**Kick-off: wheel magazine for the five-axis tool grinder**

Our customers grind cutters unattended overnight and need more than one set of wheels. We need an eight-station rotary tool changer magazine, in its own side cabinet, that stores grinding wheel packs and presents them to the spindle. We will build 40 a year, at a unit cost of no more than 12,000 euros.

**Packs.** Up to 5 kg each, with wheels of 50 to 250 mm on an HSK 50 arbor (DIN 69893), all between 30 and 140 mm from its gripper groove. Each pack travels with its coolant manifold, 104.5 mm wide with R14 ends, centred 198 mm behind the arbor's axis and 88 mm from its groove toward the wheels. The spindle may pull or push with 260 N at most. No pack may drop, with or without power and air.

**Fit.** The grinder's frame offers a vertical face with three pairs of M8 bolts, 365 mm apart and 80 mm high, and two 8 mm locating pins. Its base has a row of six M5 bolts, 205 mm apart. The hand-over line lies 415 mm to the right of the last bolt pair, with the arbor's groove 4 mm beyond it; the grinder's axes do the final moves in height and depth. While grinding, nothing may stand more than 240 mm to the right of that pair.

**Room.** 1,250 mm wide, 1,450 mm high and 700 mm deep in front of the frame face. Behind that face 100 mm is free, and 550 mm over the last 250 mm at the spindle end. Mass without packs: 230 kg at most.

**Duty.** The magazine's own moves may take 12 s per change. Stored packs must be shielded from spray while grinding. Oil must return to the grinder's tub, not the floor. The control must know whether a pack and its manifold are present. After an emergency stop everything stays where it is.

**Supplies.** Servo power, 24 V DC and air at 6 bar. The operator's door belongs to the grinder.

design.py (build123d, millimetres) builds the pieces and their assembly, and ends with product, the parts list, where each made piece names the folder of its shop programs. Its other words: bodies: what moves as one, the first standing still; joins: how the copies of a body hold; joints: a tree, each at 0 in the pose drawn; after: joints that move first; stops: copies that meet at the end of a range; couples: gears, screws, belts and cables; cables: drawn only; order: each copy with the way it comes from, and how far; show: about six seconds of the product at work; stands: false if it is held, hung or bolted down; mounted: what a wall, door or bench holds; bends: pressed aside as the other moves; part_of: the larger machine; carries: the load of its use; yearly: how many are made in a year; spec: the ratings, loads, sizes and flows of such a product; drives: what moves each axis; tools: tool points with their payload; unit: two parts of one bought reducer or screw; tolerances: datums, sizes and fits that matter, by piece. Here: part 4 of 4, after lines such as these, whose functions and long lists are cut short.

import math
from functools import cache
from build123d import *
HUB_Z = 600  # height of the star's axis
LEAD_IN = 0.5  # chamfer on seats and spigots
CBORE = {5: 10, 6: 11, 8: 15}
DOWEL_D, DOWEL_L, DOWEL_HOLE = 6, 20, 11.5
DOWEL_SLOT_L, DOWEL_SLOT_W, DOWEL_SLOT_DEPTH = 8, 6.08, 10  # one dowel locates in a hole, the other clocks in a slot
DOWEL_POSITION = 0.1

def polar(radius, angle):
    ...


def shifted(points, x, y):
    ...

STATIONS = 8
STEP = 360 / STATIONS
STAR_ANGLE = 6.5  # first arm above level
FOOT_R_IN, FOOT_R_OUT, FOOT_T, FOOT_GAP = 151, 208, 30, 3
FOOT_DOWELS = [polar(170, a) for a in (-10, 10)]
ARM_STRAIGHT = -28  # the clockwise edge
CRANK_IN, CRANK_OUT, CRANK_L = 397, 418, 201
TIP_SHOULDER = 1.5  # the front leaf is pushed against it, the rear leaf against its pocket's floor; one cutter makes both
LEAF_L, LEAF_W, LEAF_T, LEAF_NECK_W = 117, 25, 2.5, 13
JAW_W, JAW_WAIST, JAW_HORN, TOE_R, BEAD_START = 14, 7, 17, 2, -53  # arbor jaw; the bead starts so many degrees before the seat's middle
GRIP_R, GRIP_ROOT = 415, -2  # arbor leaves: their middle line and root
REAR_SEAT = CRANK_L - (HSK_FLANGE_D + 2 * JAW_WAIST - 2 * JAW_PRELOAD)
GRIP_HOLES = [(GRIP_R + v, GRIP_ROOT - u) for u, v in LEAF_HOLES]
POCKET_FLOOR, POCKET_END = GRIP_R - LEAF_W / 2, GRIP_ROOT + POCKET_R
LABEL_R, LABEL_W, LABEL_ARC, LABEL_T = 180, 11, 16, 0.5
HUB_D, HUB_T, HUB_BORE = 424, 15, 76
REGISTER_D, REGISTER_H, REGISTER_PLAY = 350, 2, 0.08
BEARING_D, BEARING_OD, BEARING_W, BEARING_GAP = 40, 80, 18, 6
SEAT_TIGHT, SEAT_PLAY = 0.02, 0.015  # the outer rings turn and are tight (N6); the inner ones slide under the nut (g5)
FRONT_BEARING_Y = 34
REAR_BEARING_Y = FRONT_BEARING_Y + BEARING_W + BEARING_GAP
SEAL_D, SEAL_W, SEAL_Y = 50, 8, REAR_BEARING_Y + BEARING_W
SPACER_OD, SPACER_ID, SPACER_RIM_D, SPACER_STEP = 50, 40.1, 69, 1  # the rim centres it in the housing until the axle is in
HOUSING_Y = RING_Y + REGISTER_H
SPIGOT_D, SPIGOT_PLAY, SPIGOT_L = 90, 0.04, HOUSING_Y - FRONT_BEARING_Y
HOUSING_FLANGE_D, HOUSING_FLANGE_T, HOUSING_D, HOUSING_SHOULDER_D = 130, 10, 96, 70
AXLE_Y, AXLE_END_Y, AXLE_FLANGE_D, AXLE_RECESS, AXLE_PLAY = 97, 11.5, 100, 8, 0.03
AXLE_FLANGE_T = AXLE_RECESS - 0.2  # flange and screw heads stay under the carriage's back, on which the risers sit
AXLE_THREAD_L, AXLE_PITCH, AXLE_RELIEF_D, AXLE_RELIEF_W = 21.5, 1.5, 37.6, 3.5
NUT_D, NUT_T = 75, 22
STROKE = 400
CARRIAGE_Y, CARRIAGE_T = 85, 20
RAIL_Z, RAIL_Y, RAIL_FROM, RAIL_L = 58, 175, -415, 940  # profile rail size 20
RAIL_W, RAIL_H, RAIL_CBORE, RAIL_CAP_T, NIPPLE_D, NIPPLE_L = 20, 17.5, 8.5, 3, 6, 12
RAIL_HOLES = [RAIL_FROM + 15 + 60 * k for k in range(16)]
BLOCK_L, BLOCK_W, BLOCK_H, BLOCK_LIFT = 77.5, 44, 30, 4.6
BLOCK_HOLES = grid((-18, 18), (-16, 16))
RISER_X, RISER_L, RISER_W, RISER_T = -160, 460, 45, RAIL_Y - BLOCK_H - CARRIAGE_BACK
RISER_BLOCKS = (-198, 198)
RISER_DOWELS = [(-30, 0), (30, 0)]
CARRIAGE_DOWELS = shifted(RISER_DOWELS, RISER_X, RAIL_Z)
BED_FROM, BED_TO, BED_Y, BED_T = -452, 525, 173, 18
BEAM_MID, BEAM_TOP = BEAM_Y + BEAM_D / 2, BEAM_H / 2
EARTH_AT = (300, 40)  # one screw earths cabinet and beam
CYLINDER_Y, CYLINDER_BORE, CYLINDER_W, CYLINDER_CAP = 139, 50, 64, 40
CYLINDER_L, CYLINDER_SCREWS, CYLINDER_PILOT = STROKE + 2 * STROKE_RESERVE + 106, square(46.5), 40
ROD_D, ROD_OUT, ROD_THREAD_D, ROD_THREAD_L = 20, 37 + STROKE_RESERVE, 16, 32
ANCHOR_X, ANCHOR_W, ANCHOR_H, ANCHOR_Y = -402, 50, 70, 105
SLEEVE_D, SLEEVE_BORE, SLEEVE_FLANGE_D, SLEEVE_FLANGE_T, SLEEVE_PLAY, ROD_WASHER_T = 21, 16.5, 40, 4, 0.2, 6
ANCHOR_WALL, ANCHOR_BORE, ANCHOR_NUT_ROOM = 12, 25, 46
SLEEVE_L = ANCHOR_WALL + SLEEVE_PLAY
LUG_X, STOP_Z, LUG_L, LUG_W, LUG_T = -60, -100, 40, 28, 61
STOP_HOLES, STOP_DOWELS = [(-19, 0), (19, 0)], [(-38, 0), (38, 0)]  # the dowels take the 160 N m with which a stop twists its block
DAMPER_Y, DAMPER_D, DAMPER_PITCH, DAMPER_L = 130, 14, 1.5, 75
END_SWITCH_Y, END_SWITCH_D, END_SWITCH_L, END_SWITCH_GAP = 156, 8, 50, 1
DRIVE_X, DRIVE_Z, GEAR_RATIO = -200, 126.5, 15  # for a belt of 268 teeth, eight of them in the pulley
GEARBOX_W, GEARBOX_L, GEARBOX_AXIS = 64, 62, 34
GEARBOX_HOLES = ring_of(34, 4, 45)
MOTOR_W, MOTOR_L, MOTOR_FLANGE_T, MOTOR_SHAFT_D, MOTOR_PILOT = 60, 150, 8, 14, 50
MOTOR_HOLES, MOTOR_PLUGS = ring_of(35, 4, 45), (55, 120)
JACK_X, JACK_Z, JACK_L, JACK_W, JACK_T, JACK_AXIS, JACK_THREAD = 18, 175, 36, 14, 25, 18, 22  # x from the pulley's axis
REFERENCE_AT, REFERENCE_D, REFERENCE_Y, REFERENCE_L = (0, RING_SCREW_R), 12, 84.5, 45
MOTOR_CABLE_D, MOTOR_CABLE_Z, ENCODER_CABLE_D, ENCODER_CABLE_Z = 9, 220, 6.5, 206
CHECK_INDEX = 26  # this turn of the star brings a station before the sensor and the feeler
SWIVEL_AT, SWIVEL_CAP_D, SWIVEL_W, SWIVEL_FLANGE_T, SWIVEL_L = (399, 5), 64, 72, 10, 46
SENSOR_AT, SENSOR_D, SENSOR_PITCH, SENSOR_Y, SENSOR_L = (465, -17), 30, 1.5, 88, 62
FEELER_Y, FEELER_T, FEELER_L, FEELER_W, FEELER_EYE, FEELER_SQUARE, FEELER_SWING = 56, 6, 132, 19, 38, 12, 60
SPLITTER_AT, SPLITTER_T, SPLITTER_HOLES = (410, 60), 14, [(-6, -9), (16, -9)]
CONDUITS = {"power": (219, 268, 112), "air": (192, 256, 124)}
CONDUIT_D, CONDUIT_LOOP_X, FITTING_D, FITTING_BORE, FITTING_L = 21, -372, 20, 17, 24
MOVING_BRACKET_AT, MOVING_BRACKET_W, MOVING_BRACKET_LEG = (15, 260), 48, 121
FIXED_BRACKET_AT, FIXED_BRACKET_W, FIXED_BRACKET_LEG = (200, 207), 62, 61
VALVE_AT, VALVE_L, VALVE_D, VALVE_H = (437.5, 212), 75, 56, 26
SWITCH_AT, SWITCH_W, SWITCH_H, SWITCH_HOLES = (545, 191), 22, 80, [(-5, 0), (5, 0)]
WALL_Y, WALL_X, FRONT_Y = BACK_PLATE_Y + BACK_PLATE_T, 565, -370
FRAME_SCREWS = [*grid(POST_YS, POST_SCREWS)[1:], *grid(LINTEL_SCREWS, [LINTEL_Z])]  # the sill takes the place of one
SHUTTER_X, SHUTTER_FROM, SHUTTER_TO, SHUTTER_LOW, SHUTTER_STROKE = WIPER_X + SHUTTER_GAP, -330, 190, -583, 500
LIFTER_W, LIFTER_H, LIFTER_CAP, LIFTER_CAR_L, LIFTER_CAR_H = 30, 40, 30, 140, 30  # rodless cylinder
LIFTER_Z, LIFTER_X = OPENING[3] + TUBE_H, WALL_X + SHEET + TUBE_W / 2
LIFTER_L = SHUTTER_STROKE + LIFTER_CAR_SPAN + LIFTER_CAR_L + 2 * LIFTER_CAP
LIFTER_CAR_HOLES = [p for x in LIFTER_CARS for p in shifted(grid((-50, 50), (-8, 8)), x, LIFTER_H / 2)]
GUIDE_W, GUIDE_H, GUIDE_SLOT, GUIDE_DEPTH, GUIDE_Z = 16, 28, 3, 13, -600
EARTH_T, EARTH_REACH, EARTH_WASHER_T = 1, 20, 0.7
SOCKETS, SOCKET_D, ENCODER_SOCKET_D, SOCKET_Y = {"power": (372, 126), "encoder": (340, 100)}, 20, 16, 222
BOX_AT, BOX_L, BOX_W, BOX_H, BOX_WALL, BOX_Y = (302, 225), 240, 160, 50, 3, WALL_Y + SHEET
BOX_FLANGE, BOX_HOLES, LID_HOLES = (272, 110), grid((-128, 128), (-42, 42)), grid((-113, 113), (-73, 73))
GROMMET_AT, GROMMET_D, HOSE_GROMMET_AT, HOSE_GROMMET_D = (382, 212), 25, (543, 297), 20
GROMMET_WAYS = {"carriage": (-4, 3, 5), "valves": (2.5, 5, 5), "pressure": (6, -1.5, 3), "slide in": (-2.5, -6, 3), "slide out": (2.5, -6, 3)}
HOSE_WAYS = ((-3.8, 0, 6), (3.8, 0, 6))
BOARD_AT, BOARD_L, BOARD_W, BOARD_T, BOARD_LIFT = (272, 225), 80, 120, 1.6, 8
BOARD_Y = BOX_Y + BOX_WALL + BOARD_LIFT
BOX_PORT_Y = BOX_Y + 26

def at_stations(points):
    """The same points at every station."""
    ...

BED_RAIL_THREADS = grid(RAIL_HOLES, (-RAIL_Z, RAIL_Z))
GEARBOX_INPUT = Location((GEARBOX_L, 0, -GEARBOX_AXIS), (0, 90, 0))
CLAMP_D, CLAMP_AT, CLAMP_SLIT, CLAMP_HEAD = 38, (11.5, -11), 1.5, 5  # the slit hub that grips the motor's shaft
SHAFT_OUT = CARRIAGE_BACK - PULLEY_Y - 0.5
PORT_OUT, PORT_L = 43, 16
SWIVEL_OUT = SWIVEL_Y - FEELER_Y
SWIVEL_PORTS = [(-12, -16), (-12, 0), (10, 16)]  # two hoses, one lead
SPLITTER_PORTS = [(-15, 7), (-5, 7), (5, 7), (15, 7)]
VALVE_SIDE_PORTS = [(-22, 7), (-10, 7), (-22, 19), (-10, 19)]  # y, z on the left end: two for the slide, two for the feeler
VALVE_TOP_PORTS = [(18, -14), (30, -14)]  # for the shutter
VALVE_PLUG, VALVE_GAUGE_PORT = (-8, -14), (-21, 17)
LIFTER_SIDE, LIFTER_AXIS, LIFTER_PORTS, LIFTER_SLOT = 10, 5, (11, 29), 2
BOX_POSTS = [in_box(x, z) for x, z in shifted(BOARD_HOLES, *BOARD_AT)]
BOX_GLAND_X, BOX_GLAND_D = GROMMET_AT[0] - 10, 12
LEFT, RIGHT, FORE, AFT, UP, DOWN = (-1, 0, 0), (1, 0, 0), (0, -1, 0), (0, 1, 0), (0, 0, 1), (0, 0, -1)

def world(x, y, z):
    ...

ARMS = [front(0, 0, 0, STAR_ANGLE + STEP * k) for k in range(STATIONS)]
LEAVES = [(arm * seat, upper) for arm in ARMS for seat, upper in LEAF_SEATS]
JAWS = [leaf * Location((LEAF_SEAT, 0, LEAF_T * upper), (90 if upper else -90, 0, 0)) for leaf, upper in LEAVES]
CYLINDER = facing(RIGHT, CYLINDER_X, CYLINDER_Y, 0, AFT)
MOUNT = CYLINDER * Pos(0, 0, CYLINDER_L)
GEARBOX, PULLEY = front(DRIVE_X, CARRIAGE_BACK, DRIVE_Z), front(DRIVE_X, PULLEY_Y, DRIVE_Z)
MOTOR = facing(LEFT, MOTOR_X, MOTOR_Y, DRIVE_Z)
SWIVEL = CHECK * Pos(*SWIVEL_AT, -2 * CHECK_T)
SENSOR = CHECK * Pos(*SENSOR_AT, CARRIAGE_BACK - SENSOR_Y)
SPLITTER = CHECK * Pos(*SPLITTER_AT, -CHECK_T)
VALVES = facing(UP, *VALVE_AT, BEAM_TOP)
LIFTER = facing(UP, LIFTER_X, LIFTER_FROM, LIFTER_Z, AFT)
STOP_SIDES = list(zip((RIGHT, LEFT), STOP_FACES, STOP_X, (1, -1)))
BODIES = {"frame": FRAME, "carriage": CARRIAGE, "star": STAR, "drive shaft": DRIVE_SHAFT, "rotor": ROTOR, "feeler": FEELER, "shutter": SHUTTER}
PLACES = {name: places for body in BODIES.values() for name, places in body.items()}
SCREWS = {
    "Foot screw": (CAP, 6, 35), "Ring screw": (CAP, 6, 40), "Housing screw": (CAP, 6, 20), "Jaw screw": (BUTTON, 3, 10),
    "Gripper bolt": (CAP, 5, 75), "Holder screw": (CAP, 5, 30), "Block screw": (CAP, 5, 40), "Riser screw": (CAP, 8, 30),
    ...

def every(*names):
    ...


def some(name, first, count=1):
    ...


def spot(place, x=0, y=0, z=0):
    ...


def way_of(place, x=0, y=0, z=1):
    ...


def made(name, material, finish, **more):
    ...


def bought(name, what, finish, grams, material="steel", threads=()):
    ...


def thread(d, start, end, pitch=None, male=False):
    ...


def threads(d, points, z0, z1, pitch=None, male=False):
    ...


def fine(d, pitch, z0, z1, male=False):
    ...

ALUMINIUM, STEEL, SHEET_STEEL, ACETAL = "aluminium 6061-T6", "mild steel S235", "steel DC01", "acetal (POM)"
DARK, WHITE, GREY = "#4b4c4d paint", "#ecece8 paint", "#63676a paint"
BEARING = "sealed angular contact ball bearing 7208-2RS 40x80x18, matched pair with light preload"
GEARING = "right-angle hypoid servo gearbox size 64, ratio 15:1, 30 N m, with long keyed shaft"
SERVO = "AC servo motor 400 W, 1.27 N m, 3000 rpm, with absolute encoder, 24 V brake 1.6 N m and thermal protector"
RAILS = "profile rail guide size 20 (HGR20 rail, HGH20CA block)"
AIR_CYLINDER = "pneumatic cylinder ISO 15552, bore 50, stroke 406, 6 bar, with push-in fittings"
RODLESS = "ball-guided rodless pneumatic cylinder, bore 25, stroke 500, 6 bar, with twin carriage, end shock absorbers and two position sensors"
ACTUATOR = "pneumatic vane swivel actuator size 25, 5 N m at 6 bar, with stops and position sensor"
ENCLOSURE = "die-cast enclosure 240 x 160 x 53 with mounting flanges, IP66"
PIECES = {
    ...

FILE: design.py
    **made("Mounting pad", STEEL, "#3a3b3c paint"), **made("Cross wiper", "rubber NBR", "black rubber"),
    **made("Shutter guard", SHEET_STEEL, WHITE), **made("Roof pane", "PC", "clear"),
    **{name: {"bought": f"{standard} M{size}x{length}", "finish": "zinc steel"} for name, (standard, size, length) in SCREWS.items()},
    "Cap screw": {"bought": "ISO10642 M6x16", "finish": "blackened steel"},
    **{name: {"bought": f"ISO2338 {DOWEL_D}x{DOWEL_L}"} for name in ("Arm dowel", "Carriage dowel", "Stop dowel")},
    "Gripper washer": {"bought": "ISO7089 M5"}, "Drive plate washer": {"bought": "ISO7089 M6"}, "Guide washer": {"bought": "ISO7089 M4"},
    "Rod nut, thread lock": {"bought": "ISO4035 M16x1.5"}, "Absorber nut": {"bought": "ISO4035 M14x1.5"},
    "End switch nut": {"bought": "ISO4035 M8x1"}, "Catch nut": {"bought": "CLINCH M4"}, "Box nut": {"bought": "CLINCH M4"},
    **bought("Earth washer", "serrated lock washer DIN 6798 A 6.4", "zinc steel", 0.4),
    **bought("Rod washer", "thick washer DIN 7349, 17 x 40 x 6", "blackened steel", 48),
    **bought("Rail cap", "hole cap for size 20 profile rail", "#b9bbba plastic", 0.3, "acetal (POM)"),
    **bought("Wall plug", "blanking plug for 4 mm hole", "#b9bbba plastic", 0.1, "PA6"),
    **bought("Earth terminal", "ring terminal M6 for 4 mm2", "tin", 2, "copper"),
    **bought("Pulley washer", "large washer ISO 7094, 5.5 x 18 x 2", "zinc steel", 3.6),
    **bought("Feeler washer", "large washer ISO 7094, 6.6 x 22 x 2", "zinc steel", 5),
    **bought("Bearing inner ring", BEARING, "steel", 160), **bought("Bearing outer ring", BEARING, "steel", 210),
    **bought("Shaft seal", "radial shaft seal DIN 3760 A 50x80x8 FKM", "black rubber", 35, "rubber FKM"),
    **bought("Lock nut", "precision lock nut M40x1.5, 75 x 22, with six locking screws", "steel", 490, threads=fine(BEARING_D, AXLE_PITCH, 0, -NUT_T)),
    **bought("Belt", "toothed belt HTD 5M, 5 mm pitch, 1340 x 32, polyurethane with steel cords", "#e4e0cf plastic", 170, "TPU"),
    **bought("Pulley", "timing pulley HTD 5M, 36 teeth, one flange, bore 16 with keyway", "#3a3b3c steel", 540),
    **bought("Drive key", "parallel key DIN 6885 A 5x5x20", "steel", 4),
    **bought("Gearbox", GEARING, "#2c2d2f paint", 1700, "aluminium", [
        *threads(5, GEARBOX_HOLES, 0, -12), thread(6, (JACK_X, GEARBOX_W / 2, -JACK_AXIS), (JACK_X, GEARBOX_W / 2 - JACK_THREAD, -JACK_AXIS)),
        *[thread(5, spot(GEARBOX_INPUT, x, y), spot(GEARBOX_INPUT, x, y, -12)) for x, y in MOTOR_HOLES]]),
    **bought("Gearbox output", GEARING, "steel", 280, threads=threads(5, [(0, 0)], SHAFT_OUT, SHAFT_OUT - 13)),
    **bought("Gearbox input", GEARING, "steel", 170, threads=[thread(4, (CLAMP_AT[0], -CLAMP_SLIT / 2, CLAMP_AT[1]), (CLAMP_AT[0], -14, CLAMP_AT[1]))]),
    **bought("Servo motor", SERVO, "black paint", 1450, "aluminium"), **bought("Servo rotor", SERVO, "steel", 450),
    **bought("Rail", RAILS, "steel", 2080), **bought("Rail block", RAILS, "steel", 300, threads=threads(5, BLOCK_HOLES, BLOCK_H, BLOCK_H - 7.5)),
    **bought("Slide cylinder", AIR_CYLINDER, "#2c2d2f anodised aluminium", 2300, "aluminium", threads(8, CYLINDER_SCREWS, CYLINDER_L, CYLINDER_L - 17)),
    **bought("Slide rod", AIR_CYLINDER, "chrome", 1350, threads=fine(ROD_THREAD_D, 1.5, -ROD_OUT, -ROD_OUT - ROD_THREAD_L, True)),
    **bought("Shock absorber", "hydraulic shock absorber M14x1.5 with fixed stop, 30 J", "blackened steel", 70,
             threads=fine(DAMPER_D, DAMPER_PITCH, 0, -DAMPER_L, True)),
    **bought("End switch", "inductive proximity sensor M8x1, 24 V PNP", "nickel", 20, "brass", fine(END_SWITCH_D, 1, 0, -END_SWITCH_L, True)),
    **bought("Reference switch", "inductive proximity sensor M12x1, 24 V PNP", "nickel", 30, "brass", fine(REFERENCE_D, 1, 0, -REFERENCE_L, True)),
    **bought("Reference nut", "sensor nut M12x1", "nickel", 4, "brass", fine(REFERENCE_D, 1, 0, 4)),
    **bought("Pack sensor", "ultrasonic sensor M30x1.5, 24 V PNP", "#3f5c96 plastic", 90, "PBT", fine(SENSOR_D, SENSOR_PITCH, -2, 6 - SENSOR_L, True)),
    **bought("Pack sensor nut", "sensor nut M30x1.5", "nickel", 17, "brass", fine(SENSOR_D, SENSOR_PITCH, 0, 5)),
    **bought("Sensor splitter", "three-way M8 sensor splitter, 24 V, IP67", "white plastic", 40, "PBT"),
    **bought("Swivel actuator", ACTUATOR, "aluminium", 480, "aluminium"),
    **bought("Swivel shaft", ACTUATOR, "steel", 320, threads=threads(6, [(0, 0)], SWIVEL_OUT - 0.5, SWIVEL_OUT - 16.5)),
    **{k: v for end in ("Moving", "Fixed") for k, v in {
        **bought(f"{end} conduit fitting", "conduit fitting M20x1.5 for 21 mm conduit", "black plastic", 12, "PA6", fine(FITTING_D, 1.5, 0, -11, True)),
        **bought(f"{end} conduit nut", "gland lock nut M20x1.5", "nickel", 6, "brass", fine(FITTING_D, 1.5, 0, 4))}.items()},
    **bought("Valve block", "valve manifold with soft-start inlet, three 5/3 double-solenoid valves on pilot check plates, "
             "and exhaust throttles, 24 V 1 W, 6 bar", "aluminium", 460, "aluminium"),
    **bought("Pressure switch", "pressure switch 0 to 10 bar, 24 V PNP", "#1d4a63 plastic", 50, "PA6", threads(4, SWITCH_HOLES, 0, 9)),
    **bought("Shutter cylinder", RODLESS, "aluminium", 2700, "aluminium"),
    **bought("Shutter carriage", RODLESS, "aluminium", 750, "aluminium",
             [thread(5, (x, LIFTER_X - SHUTTER_X, z), (x, LIFTER_X - SHUTTER_X + 9.5, z)) for x, z in LIFTER_CAR_HOLES]),
    **bought("Door catch", "double ball catch 64 x 14", "nickel", 45, "brass"),
    **bought("Motor socket", "M17 power wall socket with angled plug, 7 poles, 630 V 9 A, IP67", "#2c2d2f paint", 90, "zinc", fine(SOCKET_D, 1.5, 0, -20, True)),
    **bought("Socket nut", "gland lock nut M20x1.5", "nickel", 6, "brass", fine(SOCKET_D, 1.5, 0, 4)),
    **bought("Encoder socket", "M12 shielded signal wall socket with angled plug, 8 poles, A-coded, 30 V, IP67", "nickel", 45, "zinc",
             fine(ENCODER_SOCKET_D, 1.5, 0, -20, True)),
    **bought("Encoder socket nut", "gland lock nut M16x1.5", "nickel", 4, "brass", fine(ENCODER_SOCKET_D, 1.5, 0, 4)),
    **bought("Signal socket", "M23 panel socket, 19 pins, 24 V, IP67", "nickel", 45, "brass", fine(SOCKET_D, 1.5, 0, -7, True)),
    **bought("Cable clamp", "split strain-relief cable clamp for two cables", "black plastic", 28, "PA6"),
    **bought("Cable gland", "cable gland M12x1.5", "nickel", 12, "brass", fine(BOX_GLAND_D, 1.5, 0, -7, True)),
    **bought("Grommet", "multi-cable grommet 25 for five cables", "black rubber", 5, "rubber NBR"),
    **bought("Hose grommet", "multi-cable grommet 20 for two hoses", "black rubber", 2, "rubber NBR"),
    **bought("Junction box", ENCLOSURE, "#b9bbba paint", 690, "aluminium", [
        *threads(4, LID_HOLES, BOX_H, BOX_H - 12), *threads(3, BOX_POSTS, BOX_WALL + BOARD_LIFT, BOX_WALL),
        thread(SOCKET_D, (BOX_L / 2, 0, BOX_PORT_Y - BOX_Y), (BOX_L / 2 - BOX_WALL, 0, BOX_PORT_Y - BOX_Y), 1.5),
        thread(BOX_GLAND_D, (BOX_AT[0] - BOX_GLAND_X, BOX_W / 2, BOX_PORT_Y - BOX_Y),
               (BOX_AT[0] - BOX_GLAND_X, BOX_W / 2 - BOX_WALL, BOX_PORT_Y - BOX_Y), 1.5)]),
    **bought("Box lid", ENCLOSURE + ", its lid", "#b9bbba paint", 310, "aluminium"),
}

CABINET_SEAMS = [("Shell", "Right wall"), ("Shell", "Left wall"), ("Left wall", "Jamb"), ("Shell", "Sill"), ("Sill", "Right wall"),
                 ("Sill", "Front wall"), ("Front wall", "Right wall"), ("Shell", "Roof"), ("Roof", "Right wall"), ("Roof", "Header"),
                 ("Header", "Jamb"), ("Header", "Front wall"), ("Shell", "Floor edge"), ("Floor edge", "Sill"), ("Floor edge", "Jamb"),
                 ("Shell", "Jamb")]
JOINS = [
    # MIG seams, stitched. The floor is a pan for the oil: up to the top of the floor edge they are unbroken on the wet side,
    # and tested with water. The floor edge's hollow vents through the root gap on its dry side.
    *[[f"{a}-1", f"{b}-1", "weld"] for a, b in CABINET_SEAMS],
    *[[post, f"{other}-1", "weld"] for post in every("Post") for other in ("Lintel", "Threshold")],
    *[[strip, "Shutter-1", "weld"] for strip in every("Shutter strip")],  # spot welds
    *[[pad, "Beam-1", "weld"] for pad in every("Mounting pad")],
    *[[lip, tube_, "glue"] for lip, tube_ in zip(every("Wiper", "Cross wiper"), every("Post", "Threshold", "Lintel"))],
    ["Roof pane-1", "Roof-1", "glue"],  # on a 1 mm bed of elastic MS polymer, which lets it grow; the bed is not drawn
    *[[cap, f"Rail-{2 - k // len(RAIL_HOLES)}", "press"] for k, cap in enumerate(every("Rail cap"))],
    *[[plug, "Shell-1", "snap"] for plug in every("Wall plug")],
    *[[label, arm, "glue"] for label, arm in zip(every("Station label"), every("Arm"))],
    *[[dowel, "Hub-1", "press"] for dowel in every("Arm dowel")],
    *[[dowel, "Riser-1", "press"] for dowel in every("Carriage dowel")],
    *[[dowel, "Beam-1", "press"] for dowel in every("Stop dowel")],
    *[[ring, "Bearing housing-1", "press"] for ring in every("Bearing outer ring", "Shaft seal")],
    *[[nut, "Jamb-1", "press"] for nut in every("Catch nut")], *[[nut, "Shell-1", "press"] for nut in every("Box nut")],
    ["Grommet-1", "Shell-1", "snap"], ["Hose grommet-1", "Shell-1", "snap"],
    ["Drive key-1", "Gearbox output-1", "press"], ["Servo rotor-1", "Gearbox input-1", "clamp"],
]


# ---------------------------------------------------------------- order of assembly
def put(copies, way=None, travel=60):
    """One step: the copies come from that way."""
    copies = every(copies) if isinstance(copies, str) else copies
    return {"put": copies, "from": list(way), "travel": travel} if way else {"put": copies}


def drive_in(name, first=0, count=None):
    """One step for screws that point the same way."""
    return put(some(name, first, count or len(PLACES[name])), way_of(PLACES[name][first]), SCREWS[name][2] + 10)


def aside(name, *steps):
    return {"group": name, "steps": list(steps)}


def leaf_steps(k):
    """A leaf with its jaw, as a group."""
    leaf, upper = LEAVES[k]
    its_jaw = some(("Arbor jaw", "Rear arbor jaw")[k % 4], k // 4) if k % 4 < 2 else some("Manifold jaw", k // 4 * 2 + k % 2)
    return aside(f"leaf {k + 1}", put(some("Leaf spring", k)), put(its_jaw, way_of(leaf, z=1 if upper else -1), 20), drive_in("Jaw screw", 3 * k, 3))


def arm_steps(k):
    """One station, built on the bench. The arbor leaves are pushed against their shoulders, and their jaws are set on a master arbor."""
    outward, steps = way_of(ARMS[k], 1, 0, 0), [leaf_steps(4 * k + n) for n in range(4)]
    for n in (0, 1):
        h = 2 * k + n
        steps.append(aside(f"clip {h + 1}", put(some("Leaf holder", h)), put([f"@leaf {4 * k + 3 + n}"], way_of(ARMS[k], 2 * n - 1, 0, 0), 40),
                           drive_in("Leaf screw, thread lock", 2 * h, 2)))
    return [*steps, aside(
        f"arm {k + 1}", put(some("Arm", k)), put(some("Station label", k), FORE, 20),
        put([f"@clip {2 * k + 1}"], AFT), put([f"@clip {2 * k + 2}"], AFT), drive_in("Holder screw", 4 * k, 4),
        put([f"@leaf {4 * k + 2}"], outward), put(some("Nut plate", k), outward), put([f"@leaf {4 * k + 1}"], FORE),
        put(some("Gripper washer", 2 * k, 2), FORE), drive_in("Gripper bolt", 2 * k, 2))]


def in_rails(name, covered):
    """The rails' screws or caps that lie under a block, or the others."""
    return [copy for copy, (x, _) in zip(every(name), BED_RAIL_THREADS)
            if any(abs(x - RISER_X - block) < (BLOCK_L + CBORE[5]) / 2 + NIPPLE_L for block in RISER_BLOCKS) == covered]


ORDER = [
    put("Beam"), put("Mounting pad", AFT), put("Rail bed", FORE), drive_in("Bed screw"),
    put(["Rail-1", "Rail block-1", "Rail block-2"], FORE), put(["Rail-2", "Rail block-3", "Rail block-4"], FORE),
    *[put(in_rails(name, False), FORE, 30) for name in ("Rail screw", "Rail cap")],
    *[{**put(in_rails(name, True), FORE, 30), "aside": {block: [140, 0, 0] for block in every("Rail block")}} for name in ("Rail screw", "Rail cap")],
    put("Riser", FORE), drive_in("Block screw"), put("Carriage dowel", FORE),
    put("Stop dowel", DOWN), put("Stop block", DOWN), drive_in("Stop screw"),
    *[put(some(name, k), way, 90) for k, way in enumerate((LEFT, RIGHT)) for name in ("Shock absorber", "Absorber nut", "End switch", "End switch nut")],
    aside("cylinder", put(every("Slide cylinder", "Slide rod")), put("Cylinder block", RIGHT), drive_in("Cylinder screw")),
    aside("drive", put(every("Gearbox", "Gearbox output", "Gearbox input")), put(every("Servo motor", "Servo rotor"), RIGHT), drive_in("Motor screw"),
          drive_in("Clamp screw"), put("Drive plate", FORE, 80), drive_in("Gearbox screw"), put("Drive key", RIGHT, 20),
          put("Pulley", FORE), put("Pulley washer", FORE), drive_in("Pulley screw, thread lock")),
    aside("checking station", put("Check frame"), put("Swivel plate", AFT), drive_in("Swivel plate screw"),
          put(every("Swivel actuator", "Swivel shaft"), AFT, 90), drive_in("Actuator screw"), put("Sensor bar", FORE), drive_in("Sensor bar screw"),
          put("Pack sensor", FORE, 80), put("Pack sensor nut", FORE), put("Sensor splitter", AFT), drive_in("Splitter screw"),
          put("Feeler lever", FORE), put("Feeler washer", FORE), drive_in("Feeler screw, thread lock")),
    aside("carriage", put("Carriage plate"), put("Axle", AFT, 100), drive_in("Axle screw"), put(["@cylinder"], AFT), put("Stop lug", AFT),
          drive_in("Lug screw"), put("Jack block", AFT), drive_in("Jack block screw"), put("Reference switch", AFT), put("Reference nut", AFT),
          put(["@checking station"], AFT, 90), drive_in("Check frame screw"),
          put("Cable clamp", AFT), drive_in("Cable clamp screw, thread lock"),
          put("Moving bracket", AFT), drive_in("Moving bracket screw, thread lock"),
          put("Moving conduit fitting", LEFT), put("Moving conduit nut", RIGHT, 20)),
    put(["@carriage"], FORE, 200), drive_in("Riser screw"),
    put("Rod sleeve", LEFT), put("Rod anchor", LEFT), drive_in("Anchor screw"), put("Rod washer", LEFT), put("Rod nut, thread lock", LEFT),
    aside("bearings", put("Bearing housing"), put(["Bearing outer ring-2", "Bearing inner ring-2"], AFT), put("Shaft seal", AFT),
          put("Bearing spacer", FORE), put(["Bearing outer ring-1", "Bearing inner ring-1"], FORE)),
    aside("wheel", put("Hub"), put(["@bearings"], AFT), drive_in("Housing screw"), put("Toothed ring", AFT), drive_in("Ring screw"),
          drive_in("Reference flag, thread lock"), put("Arm dowel", FORE), put("Belt", AFT)),  # the belt is 60 longer than the ring is round
    put(["@wheel"], FORE, 100), put("Lock nut", FORE), put("Centre cap", FORE), drive_in("Cap screw"),
    # The pulley goes from behind into the belt's bight; the jack screw tensions the belt, and then the plate is clamped.
    put(["@drive"], AFT, 110), drive_in("Jack screw"), put("Drive plate washer", FORE), drive_in("Drive plate screw"),
    put("Fixed bracket", UP), drive_in("Fixed bracket screw, thread lock"),
    put("Fixed conduit fitting", LEFT), put("Fixed conduit nut", RIGHT, 20),
    put("Switch plate", UP), drive_in("Switch plate screw"), put("Valve block", UP), drive_in("Valve screw"),
    put("Pressure switch", UP), drive_in("Pressure switch screw"),
    aside("shutter frame", put("Threshold"), put("Post", UP), put("Lintel", UP), put("Wiper", RIGHT), put("Cross wiper", RIGHT)),
    aside("jamb", put("Jamb"), put("Catch nut", AFT, 20)),
    aside("cabinet", put("Shell"), put("Box nut", FORE, 20), put("Right wall", RIGHT), put("Left wall", LEFT), put(["@jamb"], FORE),
          put("Floor edge", UP), put("Sill", FORE), put("Front wall", FORE), put("Header", UP), put("Roof", UP), put(["@shutter frame"], RIGHT),
          *[{"put": some("Frame screw, thread lock", k), "path": [[-60, 0, 0], [0, -y, -z], [-1100, 0, 0]]} for k, (y, z) in enumerate(FRAME_SCREWS)],
          put("Door catch", FORE), drive_in("Catch screw"), put("Roof pane", UP),
          *[{"put": [copy], "path": [[0, -200, 0], [-1000, 0, 0]]} for copy in every("Motor socket", "Encoder socket", "Wall plug")],
          put("Socket nut", AFT), put("Encoder socket nut", AFT), {"put": every("Hose grommet"), "path": [[0, -200, 0], [-1100, 0, 0]]},
          put("Junction box", AFT), drive_in("Box screw, thread lock"), put("Grommet", AFT, 60)),
    put("Back plate", AFT, 120), {"put": ["@cabinet"], "path": [[0, 150, 0], [1100, 0, 0]]}, drive_in("Wall screw, thread lock"),
    put("Earth washer", AFT), put("Earth terminal", AFT), drive_in("Earth screw"),
    put("Interface board", AFT), drive_in("Board screw"), put("Signal socket", LEFT), put("Cable gland", UP), put("Box lid", AFT), drive_in("Lid screw"),
    put("Shutter guide", RIGHT), put("Guide washer", RIGHT), drive_in("Guide screw, thread lock"),
    put(every("Shutter cylinder", "Shutter carriage"), UP), drive_in("Shutter cylinder screw"),
    aside("shutter panel", put("Shutter"), put("Shutter strip", LEFT)),
    {"put": ["@shutter panel"], "path": [[0, 0, GUIDE_DEPTH], [100, 0, 0]]}, drive_in("Shutter screw, thread lock"),
    put("Shutter guard", AFT, 500), drive_in("Guard screw, thread lock"),
    *[step for k in range(STATIONS) for step in arm_steps(k)],
    *[step for k in (0, 7, 1, 6, 2, 5, 3, 4)
      for step in ({"put": [f"@arm {k + 1}"], "path": [[0, -60, 0], [*way_of(ARMS[k], -200, 0, 0)], [-1100, 0, 0]]}, drive_in("Foot screw", 4 * k, 4))],
]


# ---------------------------------------------------------------- cables and hoses
MOTOR_CABLE, ENCODER_CABLE = (MOTOR_CABLE_D, "orange rubber"), (ENCODER_CABLE_D, "green rubber")
TRUNK, LEAD = (5, "black rubber"), (3, "black rubber")
BIG_HOSE, SMALL_HOSE = (6, "black plastic"), (4, "black plastic")
# Field terminals of the interface board: the middle of each, upward from the board's middle, and its poles
TERMINALS = {"shutter": (40, 4), "carriage": (22, 5), "valves": (-2, 7), "pressure": (-22, 3), "slide out": (-34.5, 3), "slide in": (-47, 3)}
TERMINAL_X, TERMINAL_H = 38.5, 3.5
WIRE_Y = BOARD_Y + BOARD_T + TERMINAL_H


def along(body, *points):
    """Points of a cable's way on one body, each as x, y, z and its heading."""
    return [[body, world(round(x, 2), round(y, 2), round(z, 2)), list(way)] for x, y, z, way in points]


def cable(kind, *legs):
    return {"d": kind[0], "finish": kind[1], "through": [point for leg in legs for point in leg]}


def port(place, x, y, z, way):
    """A point of a bought part as a cable's end."""
    u, v, w = spot(place, x, y, z)
    return u, v, w - HUB_Z, way


def loop(name, across=0, outward=0, ends=FITTING_L):
    """Through a conduit, from the carriage's fitting to the beam's."""
    y, high, low = CONDUITS[name]
    y, high, low = y + across, high + outward, low - outward
    return [*along("carriage", (MOVING_BRACKET_AT[0] - ends, y, high, LEFT), (CONDUIT_LOOP_X, y, high, LEFT),
                   (CONDUIT_LOOP_X - (high - low) / 2, y, (high + low) / 2, DOWN), (CONDUIT_LOOP_X, y, low, RIGHT)),
            *along("frame", (FIXED_BRACKET_AT[0] - ends, y, low, RIGHT))]


def inside(name, across, outward):
    return loop(name, across, outward, -14)


def air_return(across, outward, z):
    """Along the back of the carriage at the height z, and round into the air conduit."""
    y, high, _ = CONDUITS["air"]
    y, high = y + across, high + outward
    return along("carriage", (-280, y - 6, z, RIGHT), (30, y, z, RIGHT), (30 + (high - z) / 2, y, (high + z) / 2, UP))


def to_valve(k):
    x, y, z, _ = port(VALVES, -VALVE_L / 2 - 6, *VALVE_SIDE_PORTS[k], RIGHT)
    return along("frame", (x - 40, y, z, RIGHT), (x, y, z, RIGHT))


def to_board(terminal):
    """Through the grommet to a field terminal."""
    x, z = GROMMET_AT[0] + GROMMET_WAYS[terminal][0], GROMMET_AT[1] + GROMMET_WAYS[terminal][1]
    end = BOARD_AT[1] + TERMINALS[terminal][0]
    return along("frame", (x, WALL_Y - 4, z, AFT), (x, BOX_Y + 6, z, AFT), (x - 24, WIRE_Y + 12, (2 * z + end) / 3, (-1, 0, (end - z) / 60)),
                 (BOARD_AT[0] + TERMINAL_X, WIRE_Y, end, LEFT))


def motor_lead(kind, plug, socket, outward, z):
    x, y, top, _ = port(MOTOR, MOTOR_W / 2 + 24, 0, -plug, UP)
    mouth_y, mouth_z = CONDUITS["power"][0], CONDUITS["power"][1] + outward
    return cable(kind, along("carriage", (x, y, top, UP), (x + z - top, y, z, RIGHT), (35, y, z, RIGHT),
                             (82, (y + mouth_y) / 2, (z + mouth_z) / 2, (0, mouth_y - y, mouth_z - z))),
                 inside("power", 0, outward), along("frame", (SOCKETS[socket][0] - 28, SOCKET_Y, SOCKETS[socket][1], RIGHT)))


def feeler_hose(k, across, z):
    x, y, w, _ = start = port(SWIVEL, *SWIVEL_PORTS[k], -SWIVEL_L, AFT)
    return cable(SMALL_HOSE, along("carriage", start, (x + 20, y + 20, w, RIGHT)), air_return(across, -2.3, z), inside("air", across, -2.3), to_valve(k + 2))


def splitter_port(k, way):
    return port(SPLITTER, *SPLITTER_PORTS[k], -SPLITTER_T - 10, way)


def splitter_lead(start, k, *between):
    x, y, z, _ = end = splitter_port(k, FORE)
    return cable(LEAD, along("carriage", start, *between, (x, y + 15, z, FORE), end))


def end_switch_lead(k, first, y, z, terminal):
    """From a switch under the beam, round the beam's right end to the grommet."""
    way, face, _, s = STOP_SIDES[k]
    start = (face - s * (END_SWITCH_GAP + END_SWITCH_L), END_SWITCH_Y, STOP_Z, (-s, 0, 0))
    return cable(LEAD, along("frame", start, *first, (BED_TO - 10, y, z, RIGHT), (BED_TO + 15, y, z + 30, UP), (BED_TO + 15, y, 90, UP),
                             (BED_TO - 20, y - 4, 125, LEFT), (GROMMET_AT[0] + 40, y - 16, 150, (-1, 0, 1)),
                             (GROMMET_AT[0] + GROMMET_WAYS[terminal][0], WALL_Y - 22, GROMMET_AT[1] - 24, UP)), to_board(terminal))


def shutter_hose(k):
    x, z, side = HOSE_GROMMET_AT[0] + HOSE_WAYS[k][0], HOSE_GROMMET_AT[1], (0.35, 0, 1)
    start = port(VALVES, *VALVE_TOP_PORTS[k], VALVE_H + 6, UP)
    u, v, w, _ = end = port(LIFTER, LIFTER_L - LIFTER_CAP / 2, LIFTER_W - LIFTER_SIDE + 10, LIFTER_PORTS[k], RIGHT)
    return cable(BIG_HOSE, along("frame", start, (start[0] + 6, 212, 165, side), (x - 6, 214, z - 30, side), (x, WALL_Y - 4, z, AFT), (x, BOX_Y + 4, z, AFT),
                                 (x, BOX_Y + 34, z + 30, UP), (x - 10, BOX_Y + 60, w - 120, (0, 0.5, 1)), (u - 35, v - 35, w, AFT), end))


AIR_Y = CONDUITS["air"][0]
GLAND_TOP = BOX_AT[1] + BOX_W / 2
CABLES = [
    *[cable((CONDUIT_D, "black plastic"), loop(name)) for name in CONDUITS],
    motor_lead(MOTOR_CABLE, MOTOR_PLUGS[0], "power", 3.5, MOTOR_CABLE_Z),
    motor_lead(ENCODER_CABLE, MOTOR_PLUGS[1], "encoder", -4.7, ENCODER_CABLE_Z),
    # the slide's two hoses
    cable(BIG_HOSE, along("carriage", port(CYLINDER, -PORT_OUT, 0, CYLINDER_CAP / 2 - PORT_L, LEFT), (-392, 96, 32, (-0.15, 0, 1)),
                          (-402, 100, 82, (-0.4, 0.2, 1)), (-428, 139, 155, (-0.15, 0.4, 1)), (-405, 173, 206, (1, 0.2, 0.2))),
          air_return(-3.2, 3.8, 208), inside("air", -3.2, 3.8), to_valve(0)),
    cable(BIG_HOSE, along("carriage", port(MOUNT, 0, PORT_OUT + 7, -CYLINDER_CAP / 2, UP), (116, 146, 150, (-0.15, 0.15, 1)),
                          (95, 180, 235, (-0.6, 0.3, 1))), inside("air", 3.2, 3.8), to_valve(1)),
    feeler_hose(0, -5.3, 199), feeler_hose(1, 5.3, 199),
    # the carriage's three sensors meet in the splitter
    splitter_lead(port(SENSOR, 0, 0, -SENSOR_L, AFT), 3, (-394, 170, 226, DOWN), (-397, 170, 180, DOWN)),
    splitter_lead(port(SWIVEL, *SWIVEL_PORTS[2], -SWIVEL_L, AFT), 2, (-377, 177, 172, (-1, 0, -1))),
    splitter_lead((REFERENCE_AT[0], REFERENCE_Y + REFERENCE_L, REFERENCE_AT[1], AFT), 1, (-10, 165, 186, (-0.5, 1, 0)), (-45, 178, 180, LEFT),
                  (-345, 178, 152, LEFT)),
    cable(TRUNK, along("carriage", splitter_port(0, AFT), (-345, 168, 140, RIGHT)), air_return(0, -5.5, 192), inside("air", 0, -5.5),
          along("frame", (330, AIR_Y + 4, 160, (1, 0.1, 0.7))), to_board("carriage")),
    # on the beam
    cable(TRUNK, along("frame", port(VALVES, *VALVE_PLUG, VALVE_H + 14, UP), (400, 205, 195, (-0.6, 0.3, 0.6))), to_board("valves")),
    cable(LEAD, along("frame", (SWITCH_AT[0], SWITCH_AT[1] + SWITCH_W / 2, 140, AFT), (525, 226, 140, LEFT), (410, 220, 190, (-1, 0, 0.8))),
          to_board("pressure")),
    cable(SMALL_HOSE, along("frame", port(VALVES, VALVE_L / 2 + 6, *VALVE_GAUGE_PORT, RIGHT),
                            (SWITCH_AT[0] - SWITCH_W / 2, SWITCH_AT[1], BEAM_TOP + VALVE_GAUGE_PORT[1], RIGHT))),
    end_switch_lead(0, [(-185, 198, -92, AFT), (-155, 239.5, -84, RIGHT)], 239.5, -84, "slide in"),
    end_switch_lead(1, [], 233, -84, "slide out"),
    shutter_hose(0), shutter_hose(1),
    cable(TRUNK, along("frame", port(LIFTER, LIFTER_L - 3 * LIFTER_CAP, LIFTER_W - LIFTER_SIDE, LIFTER_H - 8, LEFT), (480, 360, 620, (-1, -0.6, -1)),
                       (BOX_GLAND_X, BOX_PORT_Y, GLAND_TOP + 40, DOWN), (BOX_GLAND_X, BOX_PORT_Y, GLAND_TOP - 8, DOWN),
                       (BOARD_AT[0] + TERMINAL_X, WIRE_Y, BOARD_AT[1] + TERMINALS["shutter"][0], LEFT))),
    # protective earth, from the power socket's shell to the earth screw
    cable((4, "#9bbf2e rubber"), along("frame", (EARTH_AT[0], BOX_Y + EARTH_WASHER_T + 3, EARTH_AT[1] + EARTH_REACH, UP),
                                       (325, BOX_Y + 5, SOCKETS["power"][1], RIGHT),
                                       (SOCKETS["power"][0] - 13.9, BOX_Y + 2.5, SOCKETS["power"][1], RIGHT))),
    cable((8, "grey rubber"), along("frame", (BOARD_AT[0] - TERMINAL_X, WIRE_Y, BOARD_AT[1], LEFT), (BOX_AT[0] - BOX_L / 2 + 7, BOX_PORT_Y, BOX_AT[1], LEFT))),
]

def dowelled(points, z):
    """Reamed dowel holes."""
    return [{"at": [round(x, 3), round(y, 3), z], "size": "H7", "position": DOWEL_POSITION} for x, y in points]


def sized(x, y, z, size="H7", **more):
    """A round face, by a point of its skin."""
    return {"at": [x, y, z], "size": size, **more}


def planes(place, *points):
    """Flat faces that are held to plus or minus so much."""
    return [{"at": [round(v, 3) for v in point], "place": place} for point in points]


def slotted(point, angle, z):
    """The flanks of a dowel's slot."""
    return planes(0.03, *[(x, y, z) for x, y in shifted([polar(s * DOWEL_SLOT_W / 2, angle + 90) for s in (-1, 1)], *point)])


SHOULDER_AT = (HOUSING_SHOULDER_D + BEARING_OD) / 4
TOLERANCES = {
    "Hub": {"general": "ISO 2768-mK", "datums": [[HUB_BORE, 0, 0], [SPIGOT_D / 2, 0, -HUB_T]],
            "features": [*dowelled(at_stations(FOOT_DOWELS), -DOWEL_D), sized(SPIGOT_D / 2, 0, -HUB_T),
                         sized((REGISTER_D - REGISTER_PLAY) / 2, 0, -HUB_T - LEAD_IN, "js8", position=0.1)]},
    "Toothed ring": {"general": "ISO 2768-mK", "datums": [[0.5 * REGISTER_D + 3, 0, 0], [REGISTER_D / 2, 0, -REGISTER_H]],
                     "features": [sized(REGISTER_D / 2, 0, -REGISTER_H, "H8")]},
    "Arm": {"general": "ISO 2768-mK", "datums": [[LABEL_R, 0, -FOOT_T], [*FOOT_DOWELS[0], DOWEL_D - FOOT_T]],
            "features": [*dowelled(FOOT_DOWELS[:1], DOWEL_D - FOOT_T), *slotted(FOOT_DOWELS[1], 90, DOWEL_D - FOOT_T),
                         *planes(0.05, (POCKET_FLOOR, GRIP_HOLES[0][1], CRANK_L + TIP_SHOULDER / 2), (POCKET_FLOOR, GRIP_HOLES[0][1], REAR_SEAT - LEAF_T)),
                         *planes(0.1, (GRIP_R, GRIP_ROOT, CRANK_L), (GRIP_R, ARM_STRAIGHT + 3, REAR_SEAT))]},
    "Carriage plate": {"general": "ISO 2768-mK", "datums": [[RISER_X, 0, -CARRIAGE_T], [SEAL_D / 2, 0, -AXLE_RECESS / 2]],
                       "features": [*dowelled(CARRIAGE_DOWELS[:1], DOWEL_D - CARRIAGE_T), *slotted(CARRIAGE_DOWELS[1], 0, DOWEL_D - CARRIAGE_T),
                                    sized(SEAL_D / 2, 0, -AXLE_RECESS / 2), *planes(0.05, (AXLE_FLANGE_D / 2 - 2, 0, AXLE_RECESS - CARRIAGE_T))]},
    "Bearing housing": {"general": "ISO 2768-mK", "datums": [[SHOULDER_AT, 0, SPIGOT_L - BEARING_W], [(SPIGOT_D - SPIGOT_PLAY) / 2, 0, SPIGOT_L / 2]],
                        "features": [*[sized((BEARING_OD - SEAT_TIGHT) / 2, 0, HOUSING_Y - y - BEARING_W / 2, "JS6", ra=0.8)
                                       for y in (FRONT_BEARING_Y, REAR_BEARING_Y)],
                                     sized((SPIGOT_D - SPIGOT_PLAY) / 2, 0, SPIGOT_L / 2, "js6"),
                                     *planes(0.005, (SHOULDER_AT, 0, SPIGOT_L - BEARING_W - BEARING_GAP))]},
    "Bearing spacer": {"general": "ISO 2768-mK", "datums": [[SPACER_OD / 2 - 2, 0, 0], [SPACER_ID / 2, 0, -BEARING_GAP / 2]],
                       "features": planes(0.005, (SPACER_OD / 2 - 2, 0, -BEARING_GAP))},

    "Axle": {"general": "ISO 2768-mK", "datums": [[AXLE_FLANGE_D / 2 - 2, 0, 0], [(SEAL_D - AXLE_PLAY) / 2, 0, AXLE_RECESS]],
             "features": [sized((BEARING_D - SEAT_PLAY) / 2, 0, AXLE_Y - REAR_BEARING_Y, "js5", ra=0.8),
                          sized((SEAL_D - AXLE_PLAY) / 2, 0, AXLE_RECESS, "js6", ra=0.4), *planes(0.05, (SEAL_D / 2, 0, -AXLE_FLANGE_T))]},
    "Riser": {"general": "ISO 2768-mK", "datums": [[0, 0, 0], [*RISER_DOWELS[0], -DOWEL_D]], "features": dowelled(RISER_DOWELS, -DOWEL_D)},
    "Stop block": {"general": "ISO 2768-mK", "datums": [[0, 0, 0], [*STOP_DOWELS[0], -DOWEL_D]],
                   "features": [*dowelled(STOP_DOWELS[:1], -DOWEL_D), *slotted(STOP_DOWELS[1], 0, -DOWEL_D)]},
    "Rod sleeve": {"general": "ISO 2768-mK", "datums": [[ANCHOR_BORE / 2 + 3, 0, 0], [SLEEVE_D / 2, 0, SLEEVE_L / 2]],
                   "features": planes(0.05, (SLEEVE_D / 2 - 1, 0, SLEEVE_L))},
    "Rod anchor": {"general": "ISO 2768-mK", "datums": [[0, ANCHOR_BORE, ANCHOR_Y - CYLINDER_Y]],
                   "features": planes(0.1, (-ANCHOR_WALL, ANCHOR_BORE / 2 + 3, ANCHOR_Y - CYLINDER_Y))},
}

product = {
    "name": "Eight-station rotary tool changer magazine for grinding wheel packs",
    "yearly": 40,
    # The cabinet's door and its lock belong to the grinder's guard, and are not drawn
    "part_of": "five-axis CNC tool grinder",
    "stands": False,
    "carries": [{"on": ["Arbor jaw-1", "Rear arbor jaw-1"], "newtons": 50}],
    "mounted": ["Beam-1", "Threshold-1"],  # the beam by its three pads to the grinder's frame, the threshold to its base
    "pieces": PIECES,
    "bodies": {name: every(*body) for name, body in BODIES.items()},
    "joins": JOINS,
    "joints": [
        {"name": "transfer", "type": "slide", "on": "frame", "moves": "carriage", "at": world(RISER_X, RAIL_Y - RAIL_H / 2, RAIL_Z),
         "axis": list(RIGHT), "range": [0, STROKE], "after": {"shutter": SHUTTER_STROKE}},
        {"name": "index", "type": "hinge", "on": "carriage", "moves": "star", "at": world(0, REAR_BEARING_Y - BEARING_GAP / 2, 0), "axis": list(AFT)},
        {"name": "drive shaft", "type": "hinge", "on": "carriage", "moves": "drive shaft", "at": spot(GEARBOX, z=-10), "axis": list(AFT)},
        {"name": "motor rotor", "type": "hinge", "on": "carriage", "moves": "rotor", "at": spot(MOTOR, z=-10), "axis": list(RIGHT)},
        {"name": "feeler", "type": "hinge", "on": "carriage", "moves": "feeler", "at": spot(SWIVEL), "axis": list(AFT), "range": [0, FEELER_SWING]},
        {"name": "shutter", "type": "slide", "on": "frame", "moves": "shutter", "at": spot(LIFTER, LIFTER_CAP + LIFTER_CAR_L / 2, LIFTER_AXIS, LIFTER_H / 2),
         "axis": list(AFT), "range": [0, SHUTTER_STROKE]},
    ],
    # Each shock absorber has a plunger that stands 12 out of its stop face; it is drawn pushed in
    "stops": [
        {"joint": "transfer", "at": 0, "between": ["Stop lug-1", "Shock absorber-1"]},
        {"joint": "transfer", "at": STROKE, "between": ["Stop lug-1", "Shock absorber-2"]},
        {"joint": "shutter", "at": 0, "between": ["Shutter carriage-1", "Shutter cylinder-1"]},
        {"joint": "shutter", "at": SHUTTER_STROKE, "between": ["Shutter carriage-1", "Shutter cylinder-1"]},
    ],
    "bends": [[lip, other] for lip in every("Wiper", "Cross wiper") for other in every("Shutter", "Shutter strip")[:6 if lip == "Wiper-2" else 1]],
    "couples": [
        {"follows": "drive shaft", "drive": "index", "between": ["Pulley-1", "Toothed ring-1"], "belt": "Belt-1"},
        {"follows": "motor rotor", "drive": "drive shaft", "ratio": GEAR_RATIO, "between": ["Gearbox input-1", "Gearbox output-1"], "unit": True},
    ],
    # Index: 106.7 to 1 gives 122 N m lasting, and the belt's eight teeth in mesh carry 192. The star stands still while the spindle
    # snaps a pack in: arbor 165 N x 0.42 m, manifold 85 N x 0.33 m and 53 of unbalance make 150 N m when dry, 121 when oiled.
    # The amplifier's limit is 160; the brake holds 171 N m, which friction can raise to 190 on the belt. The others work at 6 bar.
    "drives": [
        {"joint": "index", "by": ["Servo motor-1", "Servo rotor-1"], "rated": 120, "peak": 160, "speed": 90, "brake": True},
        {"joint": "transfer", "by": ["Slide rod-1", "Slide cylinder-1"], "rated": 900, "peak": 990, "speed": 300},
        {"joint": "shutter", "by": ["Shutter cylinder-1", "Shutter carriage-1"], "rated": 250, "peak": 290, "speed": 450},
        {"joint": "feeler", "by": ["Swivel actuator-1", "Swivel shaft-1"], "rated": 4, "peak": 5, "speed": 180},
    ],
    # A pack lies between two jaws, with its wheels toward the hub; its load is listed on the rear jaw's seat
    "tools": [{"on": f"Rear arbor jaw-{k + 1}", "at": spot(JAWS[4 * k + 1], y=JAW_WAIST), "payload_kg": 5} for k in range(STATIONS)],
    # The grinder's control cabinet supplies everything; the cables end at two sockets in the rear wall and one in the box.
    # Earth: the motor's in its cable; the grinder's 4 mm2 conductor goes under the earth screw, with a lead to the power socket.
    # Motor: 230 V servo amplifier, 2.8 A rated and 8.5 A peak, by the orange cable (4 x 1.0 and a brake pair 2 x 0.5 mm2).
    # Brake: 24 V 0.4 A from the amplifier's brake output, in the same cable. Encoder: 5 V 0.2 A, by the green cable.
    # 24 V, 0.5 A, by the signal socket and the board's self-resetting 0.75 A fuse: eight PNP sensors (pack, reference, feeler, slide
    # in and out, shutter open and shut, air pressure) go to the controller's inputs; six of its outputs drive the valves, 42 mA each
    # (slide out and in, shutter open and shut, feeler out and back). The reference switch checks the star against the encoder at every step.
    # The board's lamps are for service, and are read with the lid off.
    # The grinder's stop button and door lock cut the amplifier's torque through two channels, drop the brake, and cut valves and air.
    # Without current or air the 5/3 valves centre and their check valves shut both chambers: slide, shutter and feeler stay where they are,
    # and the trapped air keeps the slide on its stop while packs are loaded by hand. The soft start fills an empty chamber slowly.
    "cables": CABLES,
    "tolerances": TOLERANCES,
    "order": ORDER,
    # One change; the cylinders run from stop to stop. The shutter opens before the slide goes out, and shuts after it is back.
    # The star stops with an arm level and its jaws looking down, and never turns onto a pack in the spindle. In each pause the
    # grinder's own axes move: they bring the pack in from the front, 48 under the seat, lift arbor and manifold straight up along
    # the leaves and draw the spindle off the taper; or they take the new taper, lower it 48 out of the jaws and carry it forward.
    # While the slide runs, the pack in the spindle waits 180 in front of the seat.
    "show": [
        {"move": {"index": CHECK_INDEX, "shutter": SHUTTER_STROKE}, "seconds": 1.2},
        {"move": {"feeler": FEELER_SWING}, "seconds": 0.4}, {"move": {"feeler": 0}, "seconds": 0.4},
        {"move": {"index": STEP + STAR_ANGLE, "transfer": STROKE}, "seconds": 1.4}, {"move": {"transfer": STROKE}, "seconds": 0.5},
        {"move": {"index": 3 * STEP + STAR_ANGLE}, "seconds": 1.5}, {"move": {"transfer": STROKE}, "seconds": 0.5},
        {"move": {"transfer": 0}, "seconds": 1.4}, {"move": {"shutter": 0}, "seconds": 1.2},
    ],
    "spec": {"grams": 185000, "loads": [{"on": "Arm-1", "newtons": 260, "way": way_of(ARMS[0], 0, -1, 0), "at": spot(ARMS[0], GRIP_R, 0, CRANK_L)}]},
}
